We sell parts by mail order to FPV pilots who build their own freestyle quadcopters.
We need a bare frame kit for 5 inch propellers, without motors or electronics, about 500 a year.

1. Four motors on a 210 mm diagonal turn 127 mm propellers, with at least 5 mm between discs.
2. Each motor pulls up to 15 N. A built craft weighs 540 g, including a 200 g battery strapped on top.
3. The kit weighs no more than 100 g. Built, without propellers, battery or antennas, it fits a box of 250 × 230 × 50 mm.
4. Motors bolt on from below, on circles of 12 mm (M2) or 16 mm (M3). If a propeller breaks, the end of the arm must strike before the 29 mm motor bell. Landings must not wear the motor screws.
5. Flight boards measure up to 36 × 36 mm, stacked 17 mm high, on squares of 20 (M3), 25.5 (M2) or 30.5 mm (M3). A video transmitter needs its own place, on squares of 20 or 25.5 mm (M2).
6. The nose camera is 20 mm wide and 23.3 mm high, with M2 side screws 16 mm apart, and looks up by 30°. A 19 mm camera must also fit, with adjustable tilt. Seen from above, no propeller may enter the middle 120° of the view.
7. An action camera mounts above the nose by two 3 mm fingers of 7.5 mm radius on an M5 screw.
8. The frame also holds a T-shaped control antenna 3.5 mm thick at the nose, up to three video antennas with 3.5 mm stems at the tail, and an 18 × 18 × 8 mm satellite receiver with a view of the sky.
9. A pilot must be able to change a broken arm at the field with hand tools, leaving boards and camera in place.
10. We want to stock one kind of spare arm for the whole frame.
11. Motor leads are taped along the arms and chafe. What they lie on must not conduct.
12. Customers assemble the kit at home with hand tools.

# The design

Positions are in mm from the centre of the flight boards, with the nose toward −y and x to the craft's left.

**What the frame has to carry**

1. **Load cases.** Each motor lifts with 15 N. At full thrust the craft accelerates at 4 × 15 / 0.54 = 111 m/s², so the 200 g battery presses on its seat with 22 N. Crashes have no figure in the brief, so I answer them with replaceable arms and guarded motors.

**Keeping propellers out of the picture**

2. **A wide front pair.** The rotor axes are at (±90.5, −29.5) and (±73, 102), a diagonal of 209.8 mm. Front and rear axes are 132.7 mm apart, which leaves 5.7 mm between discs. The camera's front face is 59 mm ahead of centre, and from there the discs leave 132° clear. A square layout with the same diagonal and midpoint has more room between discs but leaves only about 101°, so it loses.

**An arm that comes out alone**

3. **Two V-shaped arms.** Each carries a front and a rear motor. A one-piece cross would mean stripping the craft after every break. Four single arms would need two lengths in this layout, hence two spares. The V is flat and solid, so the right arm is the left one turned over. The price is that one broken leg scraps both.

4. **One bolt a side.** The arm lies between a bottom and a middle plate, clamped at x ±24 by an M8 × 0.75 bolt in a sleeve nut. The 9.9 mm sleeve locates the arm in 10 mm holes. At 3 N·m the preload is about 3 / (0.2 × 0.008) = 1,900 N. Two motors at full thrust tip the arm with 15 N × 136 mm = 2.05 N·m, or about 190 N at the middle plate's edge, 10.7 mm out.

5. **Stopping the swivel.** One bolt alone lets an arm turn. The two roots therefore butt on the centre line, and an H-shaped key sits in a notch of each. The butted faces stop the arms turning as mirror images; the key stops the roots sliding past each other. A second bolt each would slow every repair. Spare M3 holes at x ±14.5 remain for an owner who wants a lock screw.

6. **Leg sections.** Arms are 4 mm thick, with legs 7.6 mm wide at the motor pad and wider toward the root. The rear leg is worst near its root: 15 N × 84 mm on 10.8 × 4 mm gives 44 MPa. The front leg sees 15 × 50 on 9.1 × 4 mm, or 31 MPa. A 2 mm brace joins the two pads and closes the V.

**Sheet that does not conduct**

7. **Black glass-cloth phenolic laminate for all plates, arms and braces.** It insulates the motor leads and lets radio through beside the antennas. Carbon laminate is about four times as stiff but conducts, so need 11 rules it out. With 16 GPa, a rear leg taken as 9 mm wide and 100 mm long rises 15 × 100³ / (3 × 16,000 × 48) = 6.5 mm at full thrust. That stays open as the main weakness: the leg's natural frequency with its motor on has to be worked out before release, and if it falls within the flight controller's working range, the legs must be wider or thicker.

**Three board patterns over the arm roots**

8. **Roots shaped round the screws.** The inner root is 16.6 mm wide and passes between the M3 screws of the 20 mm square. These screws and those of the 25.5 mm square seat under the bottom plate. Heads of the 30.5 mm pattern pass notches in it and seat under the middle plate.

9. **A 19 mm bay.** Six standoffs carry the top plate. The middle pair, at y 20, clears a 36 mm board by 0.25 mm; larger boards need it taken out. The transmitter sits behind, centred on y 39.6.

10. **Top plate, 2 mm.** With 22 N midway over the 57 mm front span, stress is 11 × 28.5 on a net 14.6 × 2 mm, or 32 MPa. Without the middle standoffs it reaches about 57 MPa. The battery rests on a 3 mm foam pad. Over 2 mm cap heads that would leave 1 mm of soft foam, which a crash can use up, and a steel head driven into a lithium pack can set it alight. The six top screws are therefore countersunk, with their heads 0.1 mm below the face. That leaves 0.8 mm of laminate uncut under each countersink; how well it holds them has to be tested.

**Nose, tail and motor ends**

11. **Printed PA12 fittings.** The canopy, receiver tray, antenna mount and guards have undercuts, slanting bores and snaps, which powder printing makes without tools at 500 sets. Moulds would need several slides. The body fittings slip over standoffs and are shut in by the plates, so they need no screws. A rubbery print would absorb knocks better; PA12 holds the camera angle more firmly.

12. **Guards.** Each reaches 22.7 mm from the motor axis along the leg, against 14.5 mm for the bell. Its 2.2 mm feet keep motor screw heads off the ground. It snaps on and holds the brace until the motor is fitted.

**Leads**

13. Motor leads run along the arms and must pass beside the metal bolt heads. Nothing else keeps them off, so each head has a nylon cap, one more part to remove when an arm is changed. Its split stem goes down the hollow bolt and snaps under the end; a hex key pushes it out again from below. The cap covers the head but stops 0.1 mm short of a 36 mm board, which would otherwise hold it down. On that side 6 mm of the rim stays bare, so no lead may lie on the plate there, whether under the board or, with a smaller one, beside it. The battery lead goes through the top plate's rear window. The receiver lead leaves by a notch in its tray and passes under the antenna mount.

**Making**

- Arms and key: milled from 4 mm sheet. Braces and three body plates: milled from 2 mm sheet. All are flat, without pockets; only the top plate is countersunk, for its six screws.
- Guards, canopy, tray, antenna mount and bolt caps: nylon powder printing. Guards are built on their feet so that the catch bends along the layers.
- Battery pad: laser-cut self-adhesive foam.
- Bought: two chainring bolts with sleeve nuts, two 25 mm and four 19 mm standoffs, six M2 × 6 cap screws and, for the top plate, six countersunk ones.

**Assembly and service**

1. Screw the long standoffs to the bottom plate and the short ones to the middle plate.
2. Lay a brace under each arm and slide on the guards.
3. Lay both arms on the bottom plate and drop in the key.
4. Add the middle plate, push the sleeve nuts up from below, tighten the bolts and cap them.
5. Fit the camera in the canopy, then push the canopy down the front standoffs.
6. Push the tray, then the antenna mount, down the rear ones.
7. Screw on the top plate and stick on the pad.

To change an arm, unscrew its motors with their leads still soldered, take off its bolt cap, take out its nut, then its bolt, and pull it outward. A 36 mm board overhangs the bolt head by 0.1 mm; with the nut out, the bolt has 1 mm of side play to slip past it. Board screws on the two smaller patterns also squeeze the roots and may need slackening.

**Check against the brief**

1. Diagonal and disc gap: met, 209.8 and 5.7 mm.
2. Thrust and battery: met on stress, 44 MPa in the arm and 57 MPa in the top plate at worst, against roughly 130 MPa least strength. Flight behaviour is to be tested.
3. Mass: met at the design figure of 85 g; dense sheet may bring it to about 89 g, to be weighed. Box: met, 223 × 207 × 45 mm.
4. Motor fit: met, with slots from the 12 to the 16 mm circle. Bell: met within about 50° of the leg's line, but missed straight ahead, where a front guard reaches 12.3 mm against the bell's 14.5 mm, and straight out to the side at the rear motors, where the arm's end reaches 10.9 mm; the front guards must reach further forward and the rear ones further sideways. Screws: clear of flat ground with M2 cap heads, by 0.2 mm, or M3 button heads; wear of the feet is to be tested, and they must be thicker if it nears 0.2 mm.
5. Boards: met, with 19 mm of height. Transmitter: met, with M2 holes on both its squares. M3 screws on the 20 mm square need button heads, since 3 mm cap heads would touch the ground.
6. Main camera: met, in a 20.2 mm bay at 30°. Propeller-free view: met, 132°. The hood's own shading, and the usable part of the 48° tilt slot with each 19 mm camera, are to be tested. The 19 mm camera also needs 0.5 mm washers inside the cheeks.
7. Action camera: met, 3.2 mm gaps and a 5.2 mm bore.
8. Antennas and receiver: places provided; grip to be tested. The receiver lies open to the sky behind the top plate, except under the antenna sockets, which lean up to 6 mm over its front, and the antennas in them; if reception suffers, the tray must move back.
9. Arm change: met, with a T30 key, a nut spanner and hex keys.
10. One spare arm: met.
11. Insulation: met along the arms and over the capped bolt heads, as long as no lead lies on the plate at their bare side, under or beside the board. The caps' hold in a crash is to be tested.
12. Home assembly: met with hand tools.

Weak spots: the flexible rear legs, and crash strength below that of carbon. The front standoff screws clear flat ground by only 0.2 mm, most of which the legs' sag under the craft's weight uses up: 1.3 N a foot bends a front leg, about 62 mm long, by 0.14 mm, and a landing bends it further, so taller feet or stiffer legs are needed. Changing the camera means taking off the top plate.

design.py (build123d, millimetres) builds the pieces and their assembly, and ends with product, the parts list, where each made piece names the folder of its shop programs. Its other words: bodies: what moves as one, the first standing still; joins: how the copies of a body hold; joints: a tree, each at 0 in the pose drawn; after: joints that move first; lifted: off the floor for this move; order: each copy with the way it comes from, and how far; show: about six seconds of the product at work; comes_out: pulls right out; carries: the load of its use; yearly: how many are made in a year; spec: the ratings, loads, sizes and flows of such a product. Part 1 of 2:

FILE: design.py
"""Frame kit of a 5 inch FPV quadcopter. The nose points to -y, +x is the craft's left."""
from math import cos, hypot, radians, sin, tan

from build123d import *


# Materials: every plate is routed flat from one laminate, and every fitting is printed
LAMINATE = "phenolic laminate"
PRINTED = "PA12"
ALLOY = "aluminium 7075-T6"  # of the arm bolts and their nuts
PAD_FOAM = "foam"  # self-adhesive foam rubber with a non-slip skin

# Layers
PLATE_T = 2
ARM_T = 4
CLEAR_H = 19
FOOT_H = 2.2
PAD_T = 3
BOTTOM_Z = FOOT_H  # bottom plate and braces lie in one layer
ARM_Z = BOTTOM_Z + PLATE_T
MIDDLE_Z = ARM_Z + ARM_T
DECK_Z = MIDDLE_Z + PLATE_T
TOP_Z = DECK_Z + CLEAR_H
PAD_Z = TOP_Z + PLATE_T

# Standard faces
M2_CLEAR, M3_CLEAR, M5_CLEAR = 2.2, 3.2, 5.2
MOTOR_CIRCLES = (12, 16)  # motor bolt circles for M2 and M3
STACK_PATTERNS = ((20, M3_CLEAR), (25.5, M2_CLEAR), (30.5, M3_CLEAR))  # flight controller squares and their holes
VTX_PATTERNS, VTX_Y = (20, 25.5), 39.6  # video transmitter squares, M2
CAMERA_W, CAMERA_H, CAMERA_PITCH = 20, 23.3, 16  # DJI O4 Pro camera: width, height, and pitch of its M2 side screws
GOPRO_FINGER_R = 7.5  # GoPro mount: fingers 3 thick on an M5 screw
RECEIVER_W, RECEIVER_H = 18, 8  # 18 x 18 x 8 satellite receiver

# Rotor axes of the left side: x, y, and the heading of the leg
FRONT_MOTOR = (90.5, -29.5, -23)
REAR_MOTOR = (73, 102, 64)
RIGHT_MOTORS = [(-x, y, 180 - heading) for x, y, heading in (FRONT_MOTOR, REAR_MOTOR)]

# Motor pad, along its leg
SHAFT_HOLE_D = 6.5
LOBE_R = 3.3
LOBE_AT = MOTOR_CIRCLES[1] / 2 * cos(radians(45))
WAIST_R = 10
LEG_W, STUB_L = 7.6, 16
NECK_R = 4
TIP_L, TIP_ANGLE, TIP_R = 22.6, 23, 1.2
TIP_WINDOW = [(8, -3.2, 2), (18.8, 0, 1.2), (8, 3.2, 2)]

# V arm, solid and flat: the right one is the left one turned over. A corner is x, y and its radius
BOLT_X = 24
LOCK_X = 14.5  # spare M3 holes; they go on through arm and bottom plate
SLOT_L, SLOT_W = 18, 4.4
ROOT_W, ROOT_STEP_X, ROOT_STEP_Y = 16.6, 11.7, 11.2  # notched round the 20 and 25.5 stack screws, the root is their spacer
ROOT_NOTCH = [(ROOT_STEP_X, ROOT_W / 2, 1.6), (ROOT_STEP_X, ROOT_STEP_Y, 1.2)]
KEY_L, KEY_W, KEY_R, KEY_WEB = 10, 10.6, 1.4, 3  # the roots butt on the centre line, and a key in a notch of each keeps both from swivelling
KEY_PLAY, NOTCH_R, NOTCH_LEAD = 0.05, 1.2, 0.5
ARM_FRONT_EDGE = [*[(x, -y, r) for x, y, r in ROOT_NOTCH], (37.7, -ROOT_STEP_Y, 60)]
ARM_CROTCH = (31.3, 1.7, 17)
ARM_REAR_EDGE = [(32, 28.3, 100), (18.8, ROOT_STEP_Y, 3), *ROOT_NOTCH[::-1]]

# Brace, 5 wide: its forks in the axes of their pads
FORK_IN, FORK_OUT = LOBE_AT - LOBE_R, LOBE_AT + LOBE_R
BRACE_FRONT = [(-3.4, FORK_OUT, 1.2), (-FORK_OUT, FORK_OUT, LOBE_R), (-FORK_OUT, FORK_IN, LOBE_R),
               (FORK_OUT, FORK_IN, LOBE_R), (FORK_OUT, FORK_OUT, LOBE_R), (2.3, FORK_OUT, 4.5)]
BRACE_REAR = [(2.5, -FORK_OUT, 8), (FORK_OUT, -FORK_OUT, LOBE_R), (FORK_OUT, -FORK_IN, LOBE_R),
              (-FORK_OUT, -FORK_IN, LOBE_R), (-FORK_OUT, -10.3, 7)]

# Standoffs, left side
POST_D = 3.5
FRONT_POST, REAR_POST = (10.2, -37), (8.3, 61)
MIDDLE_POST = (10.1, 20)  # clears a 36 x 36 board; for a larger one on the 30.5 pattern this pair is taken out
SHORT_POST_L = CLEAR_H
LONG_POST_L = TOP_Z - ARM_Z
POST_THREAD_L = 6
SCREW_D, SCREW_PITCH, SCREW_L, SCREW_HEAD_D, SCREW_HEAD_H, SCREW_KEY = 2, 0.4, 6, 3.8, 2, 1.5  # fitted with thread locker
SINK_HEAD_D, SINK_HEAD_H, SINK_KEY = 3.8, 1.2, 1.3  # countersunk screws of the top plate, 90 degrees
SINK_D, SINK_DROP = 4.6, 0.1  # their seats keep the heads below the face, away from the battery

# Body plates: left halves of outlines and windows, from the nose back
CLAMP_R = 10.7
CLAMP_LOBE = [(BOLT_X + CLAMP_R, -CLAMP_R, CLAMP_R), (BOLT_X + CLAMP_R, CLAMP_R, CLAMP_R)]
NOSE_W, NOSE_Y = 26, -69.5
# The bottom plate's lobes and rear end lie under the arms
BOTTOM_EDGE = [(0, NOSE_Y, 0), (NOSE_W / 2, NOSE_Y, NOSE_W / 2), (NOSE_W / 2, -CLAMP_R, 8.5), (32.5, -CLAMP_R, CLAMP_R), (32.5, 8.3, 8.3),
               (15.5, 8.3, 2), (15.5, 15.5, 0), (8, 15.5, 3), (6, 7, 2), (0, 7, 0)]
HEAD_WAY_D, SHANK_WAY_W = 6, 2.4  # the heads of the 30.5 stack screws pass it and seat under the middle plate
NOSE_WINDOW = [(0, -64, 0), (8.5, -64, 7.5), (8.5, -43, 3), (5, -39.5, 2), (0, -39.5, 0)]
NECK_WINDOW = [(0, -33, 0), (7, -33, 5.5), (7, -21, 2.5), (0, -18.5, 6)]
MIDDLE_EDGE = [(0, -9, 4), (10.5, -15, 4), (14.5, -20.2, 3.2), (18.8, -17, 3.2), (19.6, -CLAMP_R, 3), *CLAMP_LOBE,
               (20.6, CLAMP_R, 1.5), (18.4, 17.2, 4), (14.9, 21.5, 5), (15.4, 27.8, 3), (11.6, 33, 12), (11.6, 46, 10),
               (16.2, 52.5, 2.6), (10.6, 57, 4), (11.6, 64, 3), (5.5, 64, 2), (4, 61.5, 2), (0, 61.5, 0)]
DECK_WINDOWS = [[(0, 8.8, 1.5), (7, 17.5, 1.2), (0, 17.5, 0)],
                [(0, 21.8, 0), (6.5, 21.8, 1.2), (0, 30.3, 1.2)],
                [(0, 37.3, 1.2), (6.5, 46, 1.2), (0, 46, 0)],
                [(0, 50, 0), (6.5, 50, 2), (6.5, 57, 2), (0, 57, 0)]]
DECK_SIDE_WINDOW = [(8, 26, 1.2), (8, 42, 1.2), (2.2, 34, 1.5)]
TOP_EDGE = [(0, -39, 0), (6, -39, 2), (8, -40.2, 2), (13.4, -40.2, 3), (12.2, -32, 15), (15.6, -24.6, 1.5), (12.4, -21, 4),
            (12.4, 16, 5), (13.8, MIDDLE_POST[1], 4), (12.4, 24, 5), (12.4, 48, 10), (10.3, 55, 15), (11.5, 64, 2.8),
            (6, 64, 2.6), (4, 58.5, 4), (0, 58.5, 0)]
TOP_FRONT_WINDOWS = [[(0, -33.2, 0), (8.3, -33.2, 1.2), (8.3, -24.7, 1.2), (0, -24.7, 0)],
                     [(0, -17.8, 0), (7, -17.8, 1.2), (0, -8.2, 1.5)]]
TOP_REAR_WINDOWS = [[(0, 37.2, 1.2), (6.5, 46.3, 1.2), (0, 46.3, 0)],
                    [(0, 50, 0), (6.5, 50, 1.2), (6.5, 56.5, 1.2), (0, 53.8, 10)]]

# Windows that the top plate and the battery pad share
LATTICE_WINDOWS = [[(0, 7.5, 2), (7.2, 17.8, 1.2), (0, 17.8, 0)],
                   [(0, 21.3, 0), (7, 21.3, 1.2), (0, 31, 1.2)]]
LATTICE_SIDE_WINDOWS = [[(8.4, -13.3, 1.2), (8.4, 14.6, 1.2), (3.3, 6.8, 3), (3.3, -6, 3)],
                        [(8.4, 24.5, 1.2), (8.4, 44, 1.2), (2.2, 34.2, 2)]]
PAD_EDGE = [(0, -7.5, 2), (7, -17.3, 3), (12, -17.3, 3.4), (12, 16, 3), (13.9, MIDDLE_POST[1], 3.5), (12, 24, 3),
            (12, 49.5, 2), (8.5, 49.5, 1.5), (0, 37, 1.2)]
PAD_HOLE_D = 4.2

# Arm bolt and sleeve nut: a bicycle's chainring bolt
BOLT_D, BOLT_PITCH = 8, 0.75  # M8 x 0.75, tightened to 3 N m with thread locker
NUT_HOLE_D, NUT_PLAY = 10, 0.1  # the sleeve centres the arm in both plates
NUT_SLEEVE_D, NUT_SLEEVE_H = NUT_HOLE_D - NUT_PLAY, 7.5  # it ends short of the bolt's head
NUT_FLANGE_D, NUT_FLANGE_H, NUT_SLOT_W, NUT_SLOT_H = 12.5, 1.5, 2, 0.8  # slotted for a chainring nut spanner
BOLT_HEAD_D, BOLT_CROWN_D, BOLT_HEAD_H, BOLT_RIM_H = 12.2, 8.4, 2, 0.6
BOLT_L, BOLT_THREAD_L, BOLT_BORE_D = 8.5, 8.2, 4  # hollow
TORX_D, TORX_ROOT_D, TORX_LOBE_R, TORX_DEPTH = 5.7, 4.1, 0.6, 3  # ISO 10664 socket T30
TORX_MOUTH_D = 6.6
EDGE_BREAK = 0.3

# Printed fittings: their sleeves are pushed over the standoffs and shut in between the plates
PLAY, FIT = 0.2, 0.1  # a side, round what goes in freely and what is pushed in
SLEEVE_D, SLEEVE_BORE = 6.2, POST_D + 2 * FIT
BORE_LEAD = 0.3
SLIT_W = 0.5  # a hairline, as narrow as prints open

# Bolt cap: origin as the arm bolt's, with a flat beside the boards
BOARD_W = 36
CAP_WALL, CAP_FLAT = 0.8, BOLT_X - BOARD_W / 2 - FIT
CAP_OPEN_W = 6  # the skirt is left off where the flat would thin it to an edge
CAP_BARB, CAP_SLIT_W = 0.25, 0.8  # the split stem snaps under the end of the hollow bolt

# Motor guard, in the pad's axes, walled on the +y side; it slides on along the tip's other flank
GUARD_CAP_T, GUARD_CAP_X, GUARD_CAP_BEVEL, GUARD_HORN_X = 1.8, 15, 1.3, 11.8
CATCH_L, CATCH_W, CATCH_T, CATCH_SKEW = 8.6, 2.4, 1.1, -5  # a springy tongue in the sole
BARB_X, BARB_H, BARB_RAMP = 14.1, 0.5, 25  # its barb snaps into the tip's window
SOLE_Y = PLAY - FORK_IN  # the sole ends beside the brace's fork, and its hub lies in the fork's notch
GUARD_EDGE = [(-8, SOLE_Y, 1), (-10, 6, 2), (-9.2, 10.3, 3), (7.6, 10.3, 5), (25, 0, 2), (10.2, -7, 0), (8.5, -3.5, 0), (5, SOLE_Y, 0)]
FOOT_WALL = 1.1
HEAD_ROOMS = (4.2, 6.2)  # for M2 and button-head M3 motor screws, so that all four are of one length
FOOT_KEEL = [(7, 7, 0), (8.5, 8.6, 0), (23, 0, 1), (11, -5.5, 0), (10.5, -3.9, 0), (18.5, 0, 0.5), (9, 6, 0)]
FOOT_TONGUE = [(-LOBE_AT, LOBE_AT, 0), (-2, 0, 0), (-2, -6.5, 1), (2, -6.5, 1), (2, 0, 0), (LOBE_AT, LOBE_AT, 0)]  # it lies under the brace's fork
FOOT_DRAIN_D = 4

# Canopy: origin on the bottom plate between the front standoffs; side shapes are y, z and radius
CANOPY_H = LONG_POST_L
LOWER_SLEEVE_H, UPPER_SLEEVE_Z, CANOPY_SLEEVE_D = 7.4, 20.4, 6.6
SLEEVE_GAP = 18  # the lower sleeves are open toward each other to let the camera by; nylon cheeks spread less than rubbery ones
BAY_W = CAMERA_W + PLAY
CHEEK_X, RAIL_X = 11.4, 12.8
HOOD_AT, HOOD_TILT = (-28.9, 22.1), 33
HOOD_W, HOOD_H, HOOD_WALL, HOOD_L, HOOD_EDGE_R = 22.6, 32.6, 2.2, 5.6, 0.7
BORE_L = 4.6  # behind it the hood opens out to the cheeks
COLLAR_AT, COLLAR_TILT, COLLAR_L, COLLAR_EDGE_R = (-30.6, 14.2), 40, 3.9, 0.6  # a round jaw behind the hood, which runs up into the rails
ROOF_Z = 22.8
RAIL_UNDERSIDE = [(0, CANOPY_H, 0), (0, UPPER_SLEEVE_Z, 0), (-6, UPPER_SLEEVE_Z, 10)]
RAIL_KNEE, RAIL_BROW = 12.8, 23  # so far up the collar begin the rail's underside and the roof's top
KNEE_HOLE_AT, KNEE_HOLE_WAY, KNEE_HOLE_D, KNEE_HOLE_L = (11.3, -19.2, 25.1), (1, -1, 1.2), 3.6, 12  # slantwise through each knee into the bay
SHOULDER_Y, SHOULDER_Z, SHOULDER_R = -8.5, 24.5, 16.5  # lowest point and radius of a rail's top
SHOULDER_RISE, SHOULDER_COVE_R = 4, 7  # a cove sweeps from there up to the lugs
CHIN_H, CHIN_Y = 3.2, NOSE_Y + NOSE_W / 2 - FRONT_POST[1]
CHEEK = [(0, 0, 0), (-22, 0, 0), (-22, 6, 0), (-28.5, 12, 0), (-27, 15, 0), (-19.5, 15, 1), (-15.3, 19.6, 1.5),
         (-16.5, 23.5, 0), (-9.4, 23.5, 0), (-9.4, 18.2, 2), (-11.4, 15.8, 2.5), (-4, LOWER_SLEEVE_H, 2), (0, LOWER_SLEEVE_H, 0)]
JAW_WINDOW = [(-26.2, 13.2, 2), (-30.8, 11.6, 1.8), (-27, 5, 0), (-22, 5, 0), (-22, 7.8, 4)]
JAW_WINDOW_X = 3.2  # the windows leave the jaw whole over this half width
HEEL = [(0, 0, 0), (-10.5, 0, 0), (-10.5, 3, 1), (-4.5, LOWER_SLEEVE_H, 2), (0, LOWER_SLEEVE_H, 0)]
BAY_BACK, BAY_FRONT, BAY_CORNER_R = 5.2, 7.7, 3  # room for the O4 camera's body, from its screws
SWING_W, SWING_R = 19.4, 10.4  # room for a 19 mm camera to tilt about its pivot
THROAT_L = 14  # from the hood's rim to the end of the vault behind it
CHIN_WINDOW = [(0, -28.5, 0), (BAY_W / 2, -28.5, 9), (BAY_W / 2, 0, 0), (0, 0, 0)]  # off the frame, the camera goes in from behind with the thin cheeks spread
CAMERA_PIVOT, CAMERA_TILT = (-14.6, 15), 30
TILT_SLOT_R, TILT_SLOT_W, TILT_SLOT_FROM, TILT_SLOT_SWEEP = 6, 2.4, 222, 48  # for a 19 mm camera, which takes 0.5 washers inside the cheeks
O4_SCREWS_AT = (-15.6, 12.6)  # two round holes hold the O4 camera at its tilt
O4_SEAT_D = SCREW_HEAD_D + 2 * PLAY  # the rail is cut back to the cheek round the head of the upper M2 screw
LUG_AT, LUG_R = (-9.9, 34.8), 5.8  # GoPro mount: three lugs, M5 screw
LUG_SPAN, LUG_T, LUG_GAP = 18.6, 2.9, 3.2
LUG_RIM, LUG_RECESS, LUG_RECESS_R = 1.2, 2, 7
LUG_FLOOR_T = 1  # under the gaps between the lugs
LUG_BLEND_R, LUG_FLARE_R = 2.4, 14  # the lugs flare into the hood, in front and at the sides
FORK_X, RING_W = 13.6, 3.5
RING_AT, RING_D, RING_BLEND_R = (-43.6, 2.8), 7.2, 2
RING_BORE = 3.5 + 2 * FIT  # the rings hold a T-shaped control antenna, 3.5 thick
FORK_EDGE = [(0, -30, 0), (5, -30, 0), (5, -34.3, 1), (FORK_X, -34.3, 6), (FORK_X, RING_AT[0] - RING_D, 0),
             (FORK_X - RING_W, RING_AT[0] - RING_D, 0), (FORK_X - RING_W, -37.6, 2.5), (0, -37.6, 0)]

# Receiver tray and antenna mount: origin between the rear standoffs, at the foot of their sleeves
TRAY_SLEEVE_H = 8.5
TRAY_AT, TRAY_SLOPE = (8, 12.6), 30
TRAY_WALL, TRAY_FLOOR, TRAY_CORNER_R = 1.3, 1.2, 1.6
TRAY_ROOM = RECEIVER_W + 2 * PLAY
TRAY_W = TRAY_ROOM + 2 * TRAY_WALL
TRAY_LIP_W, TRAY_LIP_T = 7, 1.2
TRAY_BARB = 0.5  # the receiver snaps in and out past the lips; nylon ones overhang less than rubbery ones
TRAY_BRIDGE = [(1.4, 0, 0), (3.2, 0, 0), (7, 3.5, 0), (6.5, TRAY_SLEEVE_H, 0), (1.4, TRAY_SLEEVE_H, 0)]
TRAY_NOTCH_W, TRAY_NOTCH_H, LEAD_WAY_H = 9, 5, 2.5  # way for the receiver's lead, out of the tray and under the antenna mount
MOUNT_H = CLEAR_H - TRAY_SLEEVE_H
MOUNT_FRONT, MOUNT_BACK = 1.2, 5.3
SLEEVE_IN, SLEEVE_OUT = REAR_POST[0] - SLEEVE_D / 2, REAR_POST[0] + SLEEVE_D / 2
MOUNT_EDGE = [(0, MOUNT_FRONT, 0), (SLEEVE_IN, MOUNT_FRONT, 1), (SLEEVE_IN, -SLEEVE_D / 2, SLEEVE_D / 2), (SLEEVE_OUT, -SLEEVE_D / 2, SLEEVE_D / 2),
              (SLEEVE_OUT, 2.4, SLEEVE_D / 2), (6.5, MOUNT_BACK, 5), (0, MOUNT_BACK, 0)]
LEDGE_H, LEDGE_STEP_Y, LEDGE_STEP_H = 3.2, 2.3, 1  # a stepped ledge at the sockets' root, between and behind the top plate's ears
EAR_ROOM = [(3.2, -4, 0), (5.8, 3.3, 2.6), (8.4, 3.3, 0), (8.4, 6, 0), (12, 6, 0), (12, -4, 0)]
FAN_AT, FAN_TILT, FAN_SPLAY, FAN_WEB_T = (3.7, 8.3), 55, 36, 3  # three sockets fan out from one point, in a plane that leans back
STEM_D = 3.5  # of a video antenna: each socket is slit, and clamps it
CENTRE_SOCKET = (6.4, STEM_D - FIT, 15.2)  # diameter, bore and length
SIDE_SOCKET = (6.2, STEM_D - FIT, 12.6)
SIDE_SLIT_L = 10  # under each side socket, from its mouth; nylon ones need it to spring
SIDE_GRIP_L, SIDE_RELIEF_D = 2.5, STEM_D + 2 * FIT  # a side socket grips at its mouth, and is bored wider behind


def outline(corners):
    """A face through corners (x, y, radius), each rounded by its radius."""
    points = [Vector(x, y) for x, y, _ in corners]
    edges, ends = [], []
    for before, here, after, (_, _, r) in zip(points[-1:] + points, points, points[1:] + points[:1], corners):
        a, b = (before - here).normalized(), (after - here).normalized()
        half = radians(abs(a.get_angle(b))) / 2
        ends.append((here + a * (r / tan(half)), here + b * (r / tan(half))))
        if r:
            edges.append(Edge.make_three_point_arc(ends[-1][0], here + (a + b).normalized() * (r / sin(half) - r), ends[-1][1]))
    edges += [Edge.make_line(p, q) for (_, p), (q, _) in zip(ends, ends[1:] + ends[:1]) if (q - p).length > 1e-6]
    face = Face(Wire(edges))
    return face if face.normal_at().Z > 0 else -face


def flipped(corners):
    return [(-x, y, r) for x, y, r in corners]


def symmetric(half):
    """The whole face of a half outline that starts and ends on the centre line."""
    whole = half + flipped(half[-2:0:-1])
    return outline([c for c in whole if c[0] or c[2]])


def pair(x, y):
    return [(x, y), (-x, y)]


def on_pad(motor, along, across):
    """A point given in a motor pad's axes, in the frame's."""
    x, y, heading = motor
    return tuple(Vector(x, y) + Vector(along, across).rotate(Axis.Z, heading))[:2]


def pad_place(motor, z=0):
    return Location((motor[0], motor[1], z), (0, 0, motor[2]))


def motor_slot(narrow=M2_CLEAR, wide=M3_CLEAR):
    """Pear-shaped slot from the M2 bolt circle out to the M3 one."""
    inner, outer = (d / 2 for d in MOTOR_CIRCLES)
    lean = (wide - narrow) / 2 / (outer - inner)
    a, b = (Vector(at - d / 2 * lean, d / 2 * (1 - lean**2) ** 0.5) for at, d in ((inner, narrow), (outer, wide)))
    with BuildSketch() as slot:
        with BuildLine():
            Line(a, b)
            ThreePointArc(b, (outer + wide / 2, 0), (b.X, -b.Y))
            Line((b.X, -b.Y), (a.X, -a.Y))
            ThreePointArc((a.X, -a.Y), (inner - narrow / 2, 0), a)
        make_face()
    face = slot.face()
    return face if face.normal_at().Z > 0 else -face


def concave_corners(sketch):
    """The sharp inside corners of a sketch's outline."""
    face = sketch.face()
    ring = [Vector(0.2, 0).rotate(Axis.Z, a) for a in range(7, 367, 15)]
    return [v for v in face.outer_wire().vertices() if sum(face.is_inside(Vector(v) + step) for step in ring) > 13]


def motor_pad():
    """Four lobes round the rotor axis, a pointed tip, and the stub of the leg."""
    waist = LOBE_AT + ((LOBE_R + WAIST_R) ** 2 - LOBE_AT**2) ** 0.5
    flank = LOBE_AT + (waist - LOBE_AT) * LOBE_R / (LOBE_R + WAIST_R)
    tip_half = (TIP_L - LOBE_AT) * tan(radians(TIP_ANGLE))
    with BuildSketch() as pad:
        Rectangle(2 * LOBE_AT, 2 * flank)
        with Locations((0, waist), (0, -waist)):
            Circle(WAIST_R, mode=Mode.SUBTRACT)
        with GridLocations(2 * LOBE_AT, 2 * LOBE_AT, 2, 2):
            Circle(LOBE_R)
        add(outline([(LOBE_AT, -tip_half, 0), (TIP_L, 0, TIP_R), (LOBE_AT, tip_half, 0)]))
        Rectangle(STUB_L, LEG_W, align=(Align.MAX, Align.CENTER))
        fillet(concave_corners(pad), NECK_R)
    return pad.face()


def make_arm():
    """The V as it lies on the left."""
    stub = [[(*on_pad(motor, -STUB_L, side * LEG_W / 2), 0) for side in (-1, 1)] for motor in (FRONT_MOTOR, REAR_MOTOR)]
    root = [(0, ROOT_W / 2, NOTCH_LEAD), (0, KEY_W / 2, NOTCH_LEAD), (KEY_L / 2, KEY_W / 2, NOTCH_R)]
    with BuildPart() as arm:
        with BuildSketch():
            add(outline([*ARM_FRONT_EDGE, *stub[0], ARM_CROTCH, *stub[1], *ARM_REAR_EDGE, *root, *[(x, -y, r) for x, y, r in root[::-1]]]))
            with Locations(pad_place(FRONT_MOTOR), pad_place(REAR_MOTOR)):
                add(motor_pad())
                Circle(SHAFT_HOLE_D / 2, mode=Mode.SUBTRACT)
                add(outline(TIP_WINDOW), mode=Mode.SUBTRACT)
                with PolarLocations(0, 4, 45):
                    add(motor_slot(), mode=Mode.SUBTRACT)
            SlotOverall(SLOT_L, SLOT_W, mode=Mode.SUBTRACT)
        extrude(amount=ARM_T)
        with Locations((BOLT_X, 0)):
            Hole(NUT_HOLE_D / 2)
        with Locations((LOCK_X, 0)):
            Hole(M3_CLEAR / 2)
    return arm.part


def make_arm_key():
    """Cut from the arms' sheet; it is notched at both ends, which leaves the cross slot open."""
    with BuildPart() as key:
        with BuildSketch():
            RectangleRounded(KEY_L - 2 * KEY_PLAY, KEY_W - KEY_PLAY, KEY_R)
            with Locations(*pair((KEY_WEB + SLOT_L) / 2, 0)):
                SlotOverall(SLOT_L, SLOT_W, mode=Mode.SUBTRACT)
        extrude(amount=ARM_T)
    return key.part


def make_brace():
    forks = ((FRONT_MOTOR, BRACE_FRONT, 1), (REAR_MOTOR, BRACE_REAR, -1))
    with BuildPart() as brace:
        with BuildSketch():
            add(outline([(*on_pad(motor, x, y), r) for motor, fork, _ in forks for x, y, r in fork]))
            for motor, _, side in forks:
                with Locations(pad_place(motor)):
                    Circle(SHAFT_HOLE_D / 2, mode=Mode.SUBTRACT)
                    with PolarLocations(0, 2, side * 45, side * 90, endpoint=True):
                        add(motor_slot(), mode=Mode.SUBTRACT)
        extrude(amount=PLATE_T)
    return brace.part


def make_bottom_plate():
    with BuildPart() as plate:
        with BuildSketch():
            add(symmetric(BOTTOM_EDGE))
            add([symmetric(NOSE_WINDOW), symmetric(NECK_WINDOW)], mode=Mode.SUBTRACT)
            SlotOverall(SLOT_L, SLOT_W, mode=Mode.SUBTRACT)
        extrude(amount=PLATE_T)
        with Locations(*pair(BOLT_X, 0)):
            Hole(NUT_HOLE_D / 2)
        small, medium, large = (side for side, _ in STACK_PATTERNS)
        with Locations(*pair(LOCK_X, 0), *GridLocations(small, small, 2, 2)):
            Hole(M3_CLEAR / 2)
        with BuildSketch(), PolarLocations(0, 4, 45):
            with Locations((hypot(large, large) / 2, 0)):
                Circle(HEAD_WAY_D / 2)
            SlotCenterPoint((hypot(large, large) / 2, 0), (hypot(medium, medium) / 2, 0), SHANK_WAY_W)
        extrude(amount=PLATE_T, mode=Mode.SUBTRACT)
        with Locations(*pair(*FRONT_POST)):
            Hole(M2_CLEAR / 2)
    return plate.part


def make_middle_plate():
    with BuildPart() as plate:
        with BuildSketch():
            add(symmetric(MIDDLE_EDGE))
            add([symmetric(window) for window in DECK_WINDOWS], mode=Mode.SUBTRACT)
            add([outline(DECK_SIDE_WINDOW), outline(flipped(DECK_SIDE_WINDOW))], mode=Mode.SUBTRACT)
            SlotOverall(SLOT_L, SLOT_W, mode=Mode.SUBTRACT)
        extrude(amount=PLATE_T)
        with Locations(*pair(BOLT_X, 0)):
            Hole(NUT_HOLE_D / 2)
        with Locations(*pair(LOCK_X, 0)):
            Hole(M3_CLEAR / 2)
        for side, hole in STACK_PATTERNS:
            with GridLocations(side, side, 2, 2):
                Hole(hole / 2)
        for side in VTX_PATTERNS:
            with Locations((0, VTX_Y)), GridLocations(side, side, 2, 2):
                Hole(M2_CLEAR / 2)
        with Locations(*pair(*MIDDLE_POST), *pair(*REAR_POST)):
            Hole(M2_CLEAR / 2)
    return plate.part


def lattice():
    return [*map(symmetric, LATTICE_WINDOWS), *map(outline, LATTICE_SIDE_WINDOWS), *(outline(flipped(w)) for w in LATTICE_SIDE_WINDOWS)]


def make_top_plate():
    with BuildPart() as plate:
        with BuildSketch():
            add(symmetric(TOP_EDGE))
            add([*map(symmetric, TOP_FRONT_WINDOWS + TOP_REAR_WINDOWS), *lattice()], mode=Mode.SUBTRACT)
        extrude(amount=PLATE_T)
        with Locations(*[(x, y, PLATE_T) for x, y in pair(*FRONT_POST) + pair(*MIDDLE_POST) + pair(*REAR_POST)]):
            CounterSinkHole(M2_CLEAR / 2, SINK_D / 2, counter_sink_angle=90)
    return plate.part


def make_battery_pad():
    with BuildPart() as pad:  # the sheet's fine grain is left smooth
        with BuildSketch():
            add(symmetric(PAD_EDGE))
            add(lattice(), mode=Mode.SUBTRACT)
        extrude(amount=PAD_T)
        with Locations(*pair(*MIDDLE_POST)):
            Hole(PAD_HOLE_D / 2)
    return pad.part


def torx():
    """Six round lobes joined by six hollows."""
    lobe = Vector(TORX_D / 2 - TORX_LOBE_R, 0)
    root, middle = TORX_ROOT_D / 2, Vector(1, 0).rotate(Axis.Z, 30)
    hollow_r = (lobe.X**2 + root**2 - 2 * lobe.dot(middle) * root - TORX_LOBE_R**2) / (2 * (TORX_LOBE_R - root + lobe.dot(middle)))
    touch = lobe + (middle * (root + hollow_r) - lobe).normalized() * TORX_LOBE_R
    back = Vector(touch.X, -touch.Y)
    arcs = [(back, Vector(TORX_D / 2, 0), touch), (touch, middle * root, back.rotate(Axis.Z, 60))]
    return Face(Wire([Edge.make_three_point_arc(*(p.rotate(Axis.Z, a) for p in arc)) for a in range(0, 360, 60) for arc in arcs]))


def make_arm_bolt():
    mouth_depth = (TORX_MOUTH_D - BOLT_BORE_D) / 2 * tan(radians(30))
    with BuildPart() as bolt:
        with BuildSketch(Plane.XZ):
            Polygon((BOLT_BORE_D / 2, -BOLT_L), (BOLT_D / 2 - 2 * EDGE_BREAK, -BOLT_L), (BOLT_D / 2, 2 * EDGE_BREAK - BOLT_L),
                    (BOLT_D / 2, 0), (BOLT_HEAD_D / 2, 0), (BOLT_HEAD_D / 2, BOLT_RIM_H), (BOLT_CROWN_D / 2, BOLT_HEAD_H),
                    (TORX_MOUTH_D / 2, BOLT_HEAD_H), (BOLT_BORE_D / 2, BOLT_HEAD_H - mouth_depth), align=None)
        revolve(axis=Axis.Z)
        with BuildSketch(Plane.XY.offset(BOLT_HEAD_H - TORX_DEPTH)):
            add(torx())
        extrude(amount=TORX_DEPTH, mode=Mode.SUBTRACT)
    return bolt.part


def make_arm_nut():
    with BuildPart() as nut:
        Cylinder(NUT_FLANGE_D / 2, NUT_FLANGE_H, align=(Align.CENTER, Align.CENTER, Align.MAX))
        Cylinder(NUT_SLEEVE_D / 2, NUT_SLEEVE_H, align=(Align.CENTER, Align.CENTER, Align.MIN))
        rims = nut.edges().filter_by(GeomType.CIRCLE).group_by(Axis.Z)
        chamfer(rims[0] + rims[-1], EDGE_BREAK)
        with BuildSketch(Plane.XY.offset(-NUT_FLANGE_H)):
            Rectangle(2 * NUT_FLANGE_D, NUT_SLOT_W)
        extrude(amount=NUT_SLOT_H, mode=Mode.SUBTRACT)
        Hole(BOLT_D / 2)
    return nut.part


def standoff(length):
    with BuildPart() as post:  # the knurl is left smooth
        Cylinder(POST_D / 2, length, align=(Align.CENTER, Align.CENTER, Align.MIN))
        chamfer(post.edges().filter_by(GeomType.CIRCLE), 0.15)
        with Locations(*post.faces().filter_by(Axis.Z)):
            Hole(SCREW_D / 2, POST_THREAD_L)
    return post.part


def make_long_standoff():
    return standoff(LONG_POST_L)


def make_short_standoff():
    return standoff(SHORT_POST_L)


def make_screw():
    with BuildPart() as screw:
        Cylinder(SCREW_HEAD_D / 2, SCREW_HEAD_H, align=(Align.CENTER, Align.CENTER, Align.MIN))
        chamfer(screw.edges().sort_by(Axis.Z)[-1], 0.15)
        Cylinder(SCREW_D / 2, SCREW_L, align=(Align.CENTER, Align.CENTER, Align.MAX))
        with BuildSketch(Plane.XY.offset(SCREW_HEAD_H)):
            RegularPolygon(SCREW_KEY / 2, 6, major_radius=False)
        extrude(amount=-1.1, mode=Mode.SUBTRACT)
    return screw.part


def make_countersunk_screw():
    """z = 0 is the flat top of its head."""
    head, shank = SINK_HEAD_D / 2, SCREW_D / 2
    with BuildPart() as screw:
        with BuildSketch(Plane.XZ):
            Polygon((0, -SCREW_L), (shank, -SCREW_L), (shank, -SINK_HEAD_H), (head, head - shank - SINK_HEAD_H), (head, 0), (0, 0), align=None)
        revolve(axis=Axis.Z)
        with BuildSketch(Plane.XY):
            RegularPolygon(SINK_KEY / 2, 6, major_radius=False)
        extrude(amount=-0.7, mode=Mode.SUBTRACT)
    return screw.part


def make_bolt_cap():
    """Covers an arm bolt's head; the flat is on the -x side."""
    stem, catch, top = BOLT_BORE_D / 2 - FIT, CAP_BARB + FIT, BOLT_HEAD_H + CAP_WALL
    crown, rim = BOLT_CROWN_D / 2, BOLT_HEAD_D / 2 + FIT
    tip = -BOLT_L - 2 * catch - FIT
    with BuildPart() as cap:
        with BuildSketch(Plane.XZ):
            Polygon((0, tip), (stem - FIT, tip), (stem + catch, -BOLT_L - catch), (stem, -BOLT_L), (stem, BOLT_HEAD_H),
                    (crown, BOLT_HEAD_H), (rim, BOLT_RIM_H), (rim, FIT), (rim + CAP_WALL, FIT),
                    (rim + CAP_WALL, BOLT_RIM_H + CAP_WALL / 2), (crown + CAP_WALL / 2, top), (0, top), align=None)
        revolve(axis=Axis.Z)
        with BuildSketch(Plane.XY):  # the stem's slit
            Rectangle(BOLT_D, CAP_SLIT_W)
        extrude(amount=-2 * BOLT_L, mode=Mode.SUBTRACT)
        with BuildSketch(Plane.XY), Locations((-CAP_FLAT, 0)):  # the skirt's opening
            Rectangle(2, CAP_OPEN_W)
        extrude(amount=BOLT_RIM_H, mode=Mode.SUBTRACT)
        split(bisect_by=Plane.YZ.offset(-CAP_FLAT))
    return cap.part


def catch_outline(gap=0):
    """The guard's tongue, round at its free end, with a gap all round it."""
    half = CATCH_W / 2 + gap
    return Location((BARB_X, 0), CATCH_SKEW) * outline([(-CATCH_L, -half, 0), (half, -half, half), (half, half, half), (-CATCH_L, half, 0)])


def make_left_guard():
    """Wraps the pad's left edge, seen along the leg: for the rear left and front right motors. z = 0 is the floor."""
    pad, hub_r = offset(motor_pad(), FIT), SHAFT_HOLE_D / 2 - PLAY
    ramp = Plane((BARB_X - CATCH_W / 2 + FIT, 0, ARM_Z), z_dir=Vector(0, 0, -1).rotate(Axis.Y, -BARB_RAMP))
    with BuildPart() as guard:
        with BuildSketch(Plane.XY.offset(ARM_Z)), Locations((BARB_X, 0)):  # barb
            Circle(CATCH_W / 2)
        extrude(amount=BARB_H)
        split(bisect_by=ramp)
        with BuildSketch():  # foot
            add([outline(FOOT_KEEL), outline(FOOT_TONGUE)])
            Circle(hub_r)
            with PolarLocations(0, 2, 45, 90, endpoint=True):
                add(motor_slot(*(room + 2 * FOOT_WALL for room in HEAD_ROOMS)))
            with PolarLocations(0, 4, 45):
                add(motor_slot(*HEAD_ROOMS), mode=Mode.SUBTRACT)
        extrude(amount=FOOT_H)
        with BuildSketch(Plane.XY.offset(BOTTOM_Z)):  # sole, cut back round the brace's fork and slit round the catch
            add(outline(GUARD_EDGE))
            with Locations((0, -LOBE_AT)):
                SlotCenterToCenter(2 * LOBE_AT, 2 * (LOBE_R + PLAY), mode=Mode.SUBTRACT)
            Circle(hub_r)
            with PolarLocations(0, 2, 45, 90, endpoint=True):
                add(motor_slot(), mode=Mode.SUBTRACT)
            add(catch_outline(SLIT_W), mode=Mode.SUBTRACT)
        extrude(amount=PLATE_T)
        with BuildSketch(Plane.XY.offset(ARM_Z)):  # catch
            add(catch_outline())
        extrude(amount=-CATCH_T)
        Hole(FOOT_DRAIN_D / 2)
        with BuildSketch(Plane.XY.offset(ARM_Z)):  # wall, as high as the pad, and the short horn on the other flank
            add(outline(GUARD_EDGE))
            add(pad, mode=Mode.SUBTRACT)
            with Locations((GUARD_HORN_X, 0)):
                Rectangle(40, 20, align=(Align.MAX, Align.MAX), mode=Mode.SUBTRACT)
            with Locations(Location((-LOBE_AT, LOBE_AT), TIP_ANGLE) * Pos(0, LOBE_R + FIT)):
                Rectangle(10, 20, align=(Align.MAX, Align.MAX), mode=Mode.SUBTRACT)
        extrude(amount=ARM_T)
        with BuildSketch(Plane.XY.offset(MIDDLE_Z)):  # cap over the tip, outside a 29 mm motor bell
            add(outline(GUARD_EDGE))
            with Locations((GUARD_CAP_X, 0)):
                Rectangle(20, 20, align=(Align.MIN, Align.CENTER), mode=Mode.INTERSECT)
        extrude(amount=GUARD_CAP_T)
        with BuildSketch(Plane.XZ), Locations((GUARD_CAP_X, MIDDLE_Z + GUARD_CAP_T)):  # bevel toward the motor
            RegularPolygon(GUARD_CAP_BEVEL, 4)
        extrude(amount=LEG_W, both=True, mode=Mode.SUBTRACT)
        with BuildSketch(Plane.XY.offset(MIDDLE_Z)):
            add(pad)
        extrude(amount=FIT, mode=Mode.SUBTRACT)
    return guard.part


def make_right_guard():
    with BuildPart() as guard:
        add(make_left_guard())
        mirror(about=Plane.XZ, mode=Mode.REPLACE)
    return guard.part


def both_sides(face, inner, outer):
    """A side shape as two slabs, from inner to outer on each side of the centre plane."""
    return [extrude(Plane.YZ.offset(x) * face, outer - inner, dir=(1, 0, 0), mode=Mode.PRIVATE) for x in (inner, -outer)]


def leaning(at, tilt):
    """A plane through y, z that faces forward and up by tilt; its y runs up the slope."""
    return Plane((0, *at), x_dir=(1, 0, 0), z_dir=(0, -cos(radians(tilt)), sin(radians(tilt))))


def side_of(plane, up, back):
    """A place up a leaning plane and back from it, as y and z."""
    return tuple(plane.from_local_coords((0, up, -back)))[1:]


def lug_outline(foot_z, inset=0, foot_r=0):
    """An upright back and a front that leans as the hood does, both tangent to the round top."""
    (y, z), r, tilt = LUG_AT, LUG_R - inset, radians(HOOD_TILT)
    peak = z + r / sin(tilt) + r / tan(tilt)
    return outline([(y + r - (peak - foot_z) * tan(tilt), foot_z, foot_r), (y + r, foot_z, 0), (y + r, peak, r)])


def hood_ring():
    hood = leaning(HOOD_AT, HOOD_TILT)
    with BuildPart() as ring:
        with BuildSketch(hood):
            SlotOverall(HOOD_H, HOOD_W, rotation=90)
        extrude(amount=-HOOD_L)
        fillet(ring.faces().sort_by(Axis(hood.origin, hood.z_dir))[-1].edges(), HOOD_EDGE_R)
    return ring.part


def lug_block():
    """The three lugs in one block that flares into the hood, with a recess each side for the clamp screw's head and nut."""
    hood, ring, half = leaning(HOOD_AT, HOOD_TILT), hood_ring(), LUG_SPAN / 2
    x = half + LUG_FLARE_R
    y = ((HOOD_W / 2 - FIT + LUG_FLARE_R) ** 2 - x**2) ** 0.5  # the flare's centre, from that of the hood's upper round
    with BuildPart() as lugs:
        with BuildSketch(Plane.YZ):
            add(lug_outline(0))
        extrude(amount=HOOD_W, both=True)
        add(ring)
        fillet(lugs.faces().filter_by(hood).sort_by(SortBy.AREA)[-1].inner_wires()[0].edges(), LUG_BLEND_R)
        with BuildSketch(hood.offset(1)), Locations((0, (HOOD_H - HOOD_W) / 2)):
            Polygon((0, 0), (x, y), (half, y), (half, HOOD_H), (-half, HOOD_H), (-half, y), (-x, y), align=None)
            with Locations(*pair(x, y)):
                Circle(LUG_FLARE_R, mode=Mode.SUBTRACT)
        extrude(amount=-HOOD_H, mode=Mode.INTERSECT)
        split(bisect_by=Plane.XY.offset(ROOF_Z))
        add(both_sides(lug_outline(SHOULDER_Z - PLAY, LUG_RIM, LUG_RECESS_R), half - LUG_RECESS, HOOD_W), mode=Mode.SUBTRACT)
        add(ring)
    return lugs.part


def cage():
    """The collar round the hood's lower half, the rails from it back to the standoffs, and the roof between them with its shoulders."""
    collar, back, wall = leaning(COLLAR_AT, COLLAR_TILT), LUG_AT[0] + LUG_R, LUG_SPAN / 2 - LUG_RECESS - PLAY
    brow = side_of(collar, RAIL_BROW, 0)
    with BuildPart() as frame:
        with BuildSketch(Plane.YZ):
            add(outline([(*side_of(collar, -2 * RAIL_X, 0), 0), (*brow, 0), (back, brow[1], 0), (back, CANOPY_H, 0), *RAIL_UNDERSIDE,
                         (*side_of(collar, RAIL_KNEE, COLLAR_L), 1.5), (*side_of(collar, -2 * RAIL_X, COLLAR_L), 0)]))
        extrude(amount=FORK_X, both=True)
        with BuildSketch(collar.offset(1)), Locations((0, HOOD_H)):
            SlotCenterToCenter(2 * HOOD_H, 2 * RAIL_X, rotation=90)
        extrude(amount=-HOOD_H, mode=Mode.INTERSECT)
        rim = frame.faces().filter_by(collar).sort_by(Axis(collar.origin, collar.z_dir))[-1]
        fillet(rim.edges().sort_by(Axis.Z)[:-1], COLLAR_EDGE_R)
        with BuildSketch(Plane.XZ.offset(-SHOULDER_Y)):
            with BuildLine():
                cove = RadiusArc((wall, SHOULDER_Z + SHOULDER_RISE), (FORK_X, SHOULDER_Z), -SHOULDER_COVE_R)
                Polyline(cove @ 1, (FORK_X, SHOULDER_Z + SHOULDER_R), (wall, SHOULDER_Z + SHOULDER_R), cove @ 0)
            make_face()
            mirror(about=Plane.YZ)
        revolve(axis=Axis((0, SHOULDER_Y, SHOULDER_Z + SHOULDER_R), (1, 0, 0)), mode=Mode.SUBTRACT)
    return frame.part


def antenna_fork():
    """Two prongs ahead of the chin; each blends into a ring, which is flat below."""
    bore = led_bore(RING_BORE, RING_W)
    with BuildPart() as fork:
        with BuildSketch(Plane.YZ) as side:
            with Locations(RING_AT):
                Circle(RING_D / 2)
            with Locations((RING_AT[0], 0)):
                Rectangle(-RING_AT[0], CHIN_H, align=Align.MIN)
            fillet(concave_corners(side.sketch_local), RING_BLEND_R)
        extrude(amount=2 * FORK_X, both=True)
        with BuildSketch():
            add(symmetric(FORK_EDGE))
        extrude(amount=RING_D, mode=Mode.INTERSECT)
        with Locations(*[Location((x, *RING_AT), (0, 90, 0)) for x in (FORK_X - RING_W, -FORK_X)]):
            add(bore, mode=Mode.SUBTRACT)
    return fork.part


def lens_way():
    """The hood's short bore and the wider vault behind it; both duck under the floor between the lugs."""
    hood, height = leaning(HOOD_AT, HOOD_TILT), HOOD_H - 2 * HOOD_WALL
    with BuildPart() as way:
        with BuildSketch(hood):
            SlotOverall(height, HOOD_W - 2 * HOOD_WALL, rotation=90)
        extrude(amount=-THROAT_L)
        with BuildSketch(hood.offset(-BORE_L)):
            SlotOverall(height - 2 * PLAY, CAMERA_W, rotation=90)
        extrude(amount=BORE_L - THROAT_L)
        with BuildSketch(Plane.YZ), Locations(LUG_AT):
            Circle(GOPRO_FINGER_R + PLAY + LUG_FLOOR_T)
        extrude(amount=HOOD_W, both=True, mode=Mode.SUBTRACT)
    return way.part


def camera_room():
    """Room for either camera between the cheeks, open downward and to the rear."""
    camera = leaning(O4_SCREWS_AT, CAMERA_TILT)
    with BuildPart() as room:
        with BuildSketch():
            add(symmetric(CHIN_WINDOW))
        extrude(amount=ROOF_Z)
        split(bisect_by=camera.offset(BAY_FRONT), keep=Keep.BOTTOM)
        with BuildSketch(camera.offset(-BAY_BACK)):
            RectangleRounded(BAY_W, CAMERA_H + 2 * PLAY, BAY_CORNER_R)
        extrude(amount=BAY_BACK + BAY_FRONT)
        with BuildSketch(Plane.XY.offset(CAMERA_PIVOT[1])), Locations((0, CAMERA_PIVOT[0])):
            RectangleRounded(SWING_W, 2 * SWING_R, BAY_CORNER_R)
            with Locations((0, SWING_R)):
                Rectangle(BAY_W, 2 * SWING_R, mode=Mode.INTERSECT)
        revolve(axis=Axis((0, *CAMERA_PIVOT), (1, 0, 0)))
    return room.part


def led_bore(d, length, far_lead=BORE_LEAD):
    """What is cut out for a bore along z, with a lead-in at its mouth and at its far end."""
    r = d / 2
    with BuildPart() as bore:
        with BuildSketch(Plane.XZ):
            Polygon((0, 0), (r + BORE_LEAD, 0), (r, BORE_LEAD), *[(r, length - far_lead)] * bool(far_lead), (r + far_lead, length), (0, length), align=None)
        revolve(axis=Axis.Z)
    return bore.part


def finger_room():
    """Side shape of the gaps between the lugs."""
    with BuildSketch() as room, Locations((LUG_AT[0], LUG_AT[1] + LUG_R)):
        SlotCenterToCenter(2 * LUG_R, 2 * (GOPRO_FINGER_R + PLAY), rotation=90)
    return room.face()


def make_canopy():
    posts, inner = pair(FRONT_POST[0], 0), BAY_W / 2
    sleeves = [(z, height, led_bore(SLEEVE_BORE, height)) for z, height in ((0, LOWER_SLEEVE_H), (UPPER_SLEEVE_Z, CANOPY_H - UPPER_SLEEVE_Z))]
    shells, rooms, finger = [lug_block(), cage(), antenna_fork()], [lens_way(), camera_room()], finger_room()
    with BuildPart() as canopy:
        # hood with lugs, collar with rails, and the fork
        for shell in shells:
            add(shell)
        # cheeks with their heels and windows, and the chin, on the nose of the bottom plate
        add(both_sides(outline(CHEEK), inner, CHEEK_X))
        add(both_sides(outline(HEEL), inner, RAIL_X))
        add(both_sides(outline(JAW_WINDOW), JAW_WINDOW_X, FORK_X), mode=Mode.SUBTRACT)
        with BuildSketch(), Locations((0, CHIN_Y)):
            Circle(NOSE_W / 2)
            Rectangle(NOSE_W, NOSE_W, align=(Align.CENTER, Align.MAX), mode=Mode.INTERSECT)
        extrude(amount=CHIN_H)
        # room for the camera, and the gaps between the lugs
        for room in rooms:
            add(room, mode=Mode.SUBTRACT)
        add(both_sides(finger, LUG_T / 2, LUG_T / 2 + LUG_GAP), mode=Mode.SUBTRACT)
        # sleeves on the standoffs, and the camera's way between the lower two
        for z, height, bore in sleeves:
            with Locations(*[(x, y, z) for x, y in posts]):
                Cylinder(CANOPY_SLEEVE_D / 2, height, align=(Align.CENTER, Align.CENTER, Align.MIN))
                add(bore, mode=Mode.SUBTRACT)
        with BuildSketch():
            Rectangle(SLEEVE_GAP, CANOPY_SLEEVE_D)
        extrude(amount=LOWER_SLEEVE_H, mode=Mode.SUBTRACT)
        # screw holes and tilt slots, seats for the upper screws' heads, then the knee holes
        with BuildSketch(Plane.YZ):
            with Locations(LUG_AT):
                Circle(M5_CLEAR / 2)
            with Locations(CAMERA_PIVOT):
                Circle(M2_CLEAR / 2)
            with Locations(O4_SCREWS_AT), PolarLocations(CAMERA_PITCH / 2, 2, 90 - CAMERA_TILT):
                Circle(M2_CLEAR / 2)
            SlotArc(Edge.make_circle(TILT_SLOT_R, Plane(CAMERA_PIVOT), TILT_SLOT_FROM, TILT_SLOT_FROM + TILT_SLOT_SWEEP), TILT_SLOT_W)
        extrude(amount=FORK_X, both=True, mode=Mode.SUBTRACT)
        with BuildSketch(Plane.YZ.offset(CHEEK_X), Plane.YZ.offset(-FORK_X)):
            with Locations(side_of(leaning(O4_SCREWS_AT, CAMERA_TILT), CAMERA_PITCH / 2, 0)):
                Circle(O4_SEAT_D / 2)
        extrude(amount=FORK_X - CHEEK_X, mode=Mode.SUBTRACT)
        with Locations(*[Plane(at, z_dir=way) for at, way in ((KNEE_HOLE_AT, KNEE_HOLE_WAY), flipped([KNEE_HOLE_AT, KNEE_HOLE_WAY]))]):
            Cylinder(KNEE_HOLE_D / 2, KNEE_HOLE_L, mode=Mode.SUBTRACT)
    return canopy.part


def tray_rim():
    """The plane of the tray's rim, about its centre."""
    slope, half = radians(TRAY_SLOPE), TRAY_W / 2
    return Plane((0, TRAY_AT[0] + half * cos(slope), TRAY_AT[1] - half * sin(slope)), x_dir=(1, 0, 0), z_dir=(0, sin(slope), cos(slope)))


def tray_lip():
    """A lip on the rim's +x side: a lead-in above its barb, and a face at 45 degrees below it."""
    with BuildPart() as lip:
        with BuildSketch(Plane.XZ), Locations((TRAY_ROOM / 2, 0)):
            Polygon((0, 0), (TRAY_WALL, 0), (TRAY_WALL, TRAY_LIP_T), (0, TRAY_LIP_T), (-TRAY_BARB, TRAY_BARB), align=None)
        extrude(amount=TRAY_LIP_W / 2, both=True)
    return lip.part

def make_receiver_tray():
    room, side, rim, posts = TRAY_ROOM, TRAY_W, tray_rim(), pair(REAR_POST[0], 0)
    bore, lip = led_bore(SLEEVE_BORE, TRAY_SLEEVE_H), tray_lip()
    with BuildPart() as tray:
        with BuildSketch(rim):
            RectangleRounded(side, side, TRAY_CORNER_R)
        extrude(amount=-RECEIVER_H - TRAY_FLOOR)
        with BuildSketch(Plane.YZ):
            add(outline(TRAY_BRIDGE))
        extrude(amount=REAR_POST[0] + 1, both=True)
        with BuildSketch(), Locations(*posts):
            Circle(SLEEVE_D / 2)
        extrude(amount=TRAY_SLEEVE_H)
        with BuildSketch(rim):
            Rectangle(room, room)
        extrude(amount=-RECEIVER_H, mode=Mode.SUBTRACT)
        with BuildSketch(rim), Locations((0, -side / 2)):
            Rectangle(TRAY_NOTCH_W, side)
        extrude(amount=-TRAY_NOTCH_H, mode=Mode.SUBTRACT)
        with Locations(rim), PolarLocations(0, 3, 0, 180, endpoint=True):
            add(lip)
        with Locations(*posts):
            add(bore, mode=Mode.SUBTRACT)
    return tray.part


def socket_fan():
    """The three sockets with the web between them, and their bores: the centre one goes on through the body, and the side ones run into it."""
    plane, side = leaning(FAN_AT, 90 - FAN_TILT), (*SIDE_SOCKET, -STEM_D / 2)
    sockets = [(0, *CENTRE_SOCKET, FAN_AT[1]), (FAN_SPLAY, *side), (-FAN_SPLAY, *side)]
    mouths = [plane * Rot(Z=splay) * Pos(0, length) * Rot(X=90) for splay, _, _, length, _ in sockets]
    bores = [Plane(mouth) * led_bore(bore, length + beyond, 0) for mouth, (_, _, bore, length, beyond) in zip(mouths, sockets)]
    with BuildPart() as reliefs:
        for mouth, (_, _, _, length, beyond) in zip(mouths[1:], sockets[1:]):
            with BuildSketch(Plane(mouth).offset(SIDE_GRIP_L)):
                Circle(SIDE_RELIEF_D / 2)
            extrude(amount=length + beyond - SIDE_GRIP_L)
    with BuildPart() as fan:
        for mouth, (_, d, _, length, beyond) in zip(mouths, sockets):
            with BuildSketch(Plane(mouth)):
                Circle(d / 2)
            extrude(amount=length + beyond / 2)
        with BuildSketch(plane):
            with BuildLine():
                rim = CenterArc((0, 0), SIDE_SOCKET[2] - FIT, 90 - FAN_SPLAY, 2 * FAN_SPLAY)
                Polyline(rim @ 1, (0, 0), rim @ 0)
            make_face()
        extrude(amount=FAN_WEB_T / 2, both=True)
        split(bisect_by=Plane.ZX.offset(LEDGE_STEP_Y))
    return fan.part, [*bores, reliefs.part]


def make_antenna_mount():
    (fan, bores), posts, sleeve_bore = socket_fan(), pair(REAR_POST[0], 0), led_bore(SLEEVE_BORE, MOUNT_H)
    with BuildPart() as mount:
        with BuildSketch():  # sleeves and the body between them
            add(symmetric(MOUNT_EDGE))
        extrude(amount=MOUNT_H + LEDGE_H)
        with BuildSketch(Plane.XY.offset(MOUNT_H)):  # ledge
            add([outline(EAR_ROOM), outline(flipped(EAR_ROOM))])
        extrude(amount=LEDGE_H, mode=Mode.SUBTRACT)
        with BuildSketch(Plane.XY.offset(MOUNT_H + LEDGE_H)):
            Rectangle(2 * REAR_POST[0], 2 * LEDGE_STEP_Y)
        extrude(amount=-LEDGE_STEP_H, mode=Mode.SUBTRACT)
        add(fan)
        with Locations(*posts):
            add(sleeve_bore, mode=Mode.SUBTRACT)
        for bore in bores:
            add(bore, mode=Mode.SUBTRACT)
        with BuildSketch(Plane.XZ):
            SlotOverall(TRAY_NOTCH_W, 2 * LEAD_WAY_H)
        extrude(amount=-2 * MOUNT_BACK, mode=Mode.SUBTRACT)
        with BuildSketch(leaning(FAN_AT, 90 - FAN_TILT)), Locations((0, CENTRE_SOCKET[2] / 2)):  # a hairline slit lets the centre socket spring
            Rectangle(SLIT_W, 2 * CENTRE_SOCKET[2])
        extrude(amount=MOUNT_H, mode=Mode.SUBTRACT)
        with BuildSketch(leaning(FAN_AT, 90 - FAN_TILT)), PolarLocations(SIDE_SOCKET[2], 2, 90 - FAN_SPLAY, 2 * FAN_SPLAY, endpoint=True):
            SlotOverall(2 * SIDE_SLIT_L, SLIT_W)  # the side sockets are slit from below
        extrude(amount=-SIDE_SOCKET[0], mode=Mode.SUBTRACT)
    return mount.part


if __name__ == "__main__":
    arm, brace, left_guard, right_guard = make_arm(), make_brace(), make_left_guard(), make_right_guard()
    bolt, nut, screw, long_post, short_post = make_arm_bolt(), make_arm_nut(), make_screw(), make_long_standoff(), make_short_standoff()
    cap, sunk_screw = make_bolt_cap(), make_countersunk_screw()
    front_right, rear_right = RIGHT_MOTORS
    long_posts, short_posts = pair(*FRONT_POST), pair(*MIDDLE_POST) + pair(*REAR_POST)
    assembly = Compound(children=[
        Location((0, 0, BOTTOM_Z)) * make_bottom_plate(),  # Bottom plate-1
        Location((0, 0, MIDDLE_Z)) * make_middle_plate(),  # Middle plate-1
        Location((0, 0, TOP_Z)) * make_top_plate(),  # Top plate-1
        Location((0, 0, PAD_Z)) * make_battery_pad(),  # Battery pad-1
        Location((0, 0, ARM_Z)) * arm,  # Arm-1
        Location((0, 0, MIDDLE_Z), (0, 180, 0)) * arm,  # Arm-2
        Location((0, 0, ARM_Z)) * make_arm_key(),  # Arm key-1
        Location((0, 0, BOTTOM_Z)) * brace,  # Brace-1
        Location((0, 0, ARM_Z), (0, 180, 0)) * brace,  # Brace-2
        pad_place(REAR_MOTOR) * left_guard,  # Left guard-1
        pad_place(front_right) * left_guard,  # Left guard-2
        pad_place(FRONT_MOTOR) * right_guard,  # Right guard-1
        pad_place(rear_right) * right_guard,  # Right guard-2
        *[Location((x, y, DECK_Z)) * bolt for x, y in pair(BOLT_X, 0)],  # Arm bolt
        *[Location((x, 0, DECK_Z), (0, 0, turn)) * cap for x, turn in ((BOLT_X, 0), (-BOLT_X, 180))],  # Bolt cap
        *[Location((x, y, BOTTOM_Z)) * nut for x, y in pair(BOLT_X, 0)],  # Arm nut
        *[Location((x, y, ARM_Z)) * long_post for x, y in long_posts],  # Long standoff
        *[Location((x, y, DECK_Z)) * short_post for x, y in short_posts],  # Short standoff
        *[Location((x, y, BOTTOM_Z), (180, 0, 0)) * screw for x, y in long_posts],  # Screw
        *[Location((x, y, MIDDLE_Z), (180, 0, 0)) * screw for x, y in short_posts],  # Screw
        *[Location((x, y, PAD_Z - SINK_DROP)) * sunk_screw for x, y in long_posts + short_posts],  # Countersunk screw
        Location((0, FRONT_POST[1], ARM_Z)) * make_canopy(),  # Canopy-1
        Location((0, REAR_POST[1], DECK_Z)) * make_receiver_tray(),  # Receiver tray-1
        Location((0, REAR_POST[1], DECK_Z + TRAY_SLEEVE_H)) * make_antenna_mount(),  # Antenna mount-1
    ])

GRAPHITE, BLACK, RED = "#4a4c52 plastic", "#33363b plastic", "#c8202a anodised"
NUT_DROP = NUT_SLEEVE_H + 1
BOLT_FREE, BOLT_AWAY = (360 * lift / BOLT_PITCH for lift in (BOLT_L, BOLT_L + NUT_DROP))  # out of the thread; clear of the arm with the nut dropped
ARM_PULL = BOLT_X + CLAMP_R + 2
THRUST = 15  # newtons from a 2306 motor with a 5 inch propeller on six cells; it bends a rear leg to 44 MPa, a third of the laminate's least strength


def made(name, material, finish):
    return {name: {"folder": name.lower().replace(" ", "_"), "material": material, "finish": finish}}


def thread(male, d, pitch, start, end):
    return {"male": male, "d": d, "pitch": pitch, "from": [0, 0, start], "to": [0, 0, end]}


def bought_standoff(length):
    return {"bought": f"round knurled aluminium standoff M2 x {length}", "material": "aluminium 6061-T6", "finish": "black anodised",
            "threads": [thread(False, SCREW_D, SCREW_PITCH, 0, POST_THREAD_L), thread(False, SCREW_D, SCREW_PITCH, length, length - POST_THREAD_L)]}


def copies(name, first, last):
    return [f"{name}-{n}" for n in range(first, last + 1)]


def put(names, way, travel):
    return {"put": names, "from": way, "travel": travel}


def heading_of(angle, sign):
    return [round(sign * cos(radians(angle)), 4), round(sin(radians(angle)), 4), 0]


UP, DOWN = [0, 0, 1], [0, 0, -1]
SIDES = [("left", 1, 1, "Right guard-1", "Left guard-1"), ("right", -1, 2, "Left guard-2", "Right guard-2")]  # name, sign, copy, front and rear guard

product = {
    "name": "FPV frame kit",
    "yearly": 500,
    "pieces": {
        **made("Arm", LAMINATE, GRAPHITE),
        **made("Arm key", LAMINATE, GRAPHITE),
        **made("Brace", LAMINATE, GRAPHITE),
        **made("Bottom plate", LAMINATE, GRAPHITE),
        **made("Middle plate", LAMINATE, GRAPHITE),
        **made("Top plate", LAMINATE, GRAPHITE),
        **made("Battery pad", PAD_FOAM, "black rubber"),
        **made("Left guard", PRINTED, BLACK),
        **made("Right guard", PRINTED, BLACK),
        **made("Canopy", PRINTED, BLACK),
        **made("Receiver tray", PRINTED, BLACK),
        **made("Antenna mount", PRINTED, BLACK),
        **made("Bolt cap", PRINTED, BLACK),
        "Arm bolt": {"bought": f"chainring bolt M{BOLT_D} x {BOLT_PITCH} x {BOLT_L}, T30", "material": ALLOY, "finish": RED,
                     "threads": [thread(True, BOLT_D, BOLT_PITCH, -BOLT_L, BOLT_THREAD_L - BOLT_L)]},
        "Arm nut": {"bought": f"chainring sleeve nut M{BOLT_D} x {BOLT_PITCH} x {NUT_SLEEVE_H}, slotted", "material": ALLOY, "finish": RED,
                    "threads": [thread(False, BOLT_D, BOLT_PITCH, NUT_SLEEVE_H, NUT_SLOT_H - NUT_FLANGE_H)]},
        "Long standoff": bought_standoff(LONG_POST_L),
        "Short standoff": bought_standoff(SHORT_POST_L),
        "Screw": {"bought": f"ISO4762 M{SCREW_D}x{SCREW_L}", "finish": "blackened steel"},
        "Countersunk screw": {"bought": f"hexagon socket countersunk screw M{SCREW_D} x {SCREW_L}", "material": "steel", "finish": "blackened steel",
                              "threads": [thread(True, SCREW_D, SCREW_PITCH, -SCREW_L, -SINK_HEAD_H)]},
    },
    "bodies": {
        "frame": ["Bottom plate-1"],
        **{f"{side} arm": [f"Arm-{n}", f"Brace-{n}", front, rear] for side, _, n, front, rear in SIDES},
        **{f"{side} nut": [f"Arm nut-{n}"] for side, _, n, _, _ in SIDES},
        # a cap is pushed out before the key goes in; here it stays with its bolt
        **{f"{side} bolt": [f"Arm bolt-{n}", f"Bolt cap-{n}"] for side, _, n, _, _ in SIDES},
    },
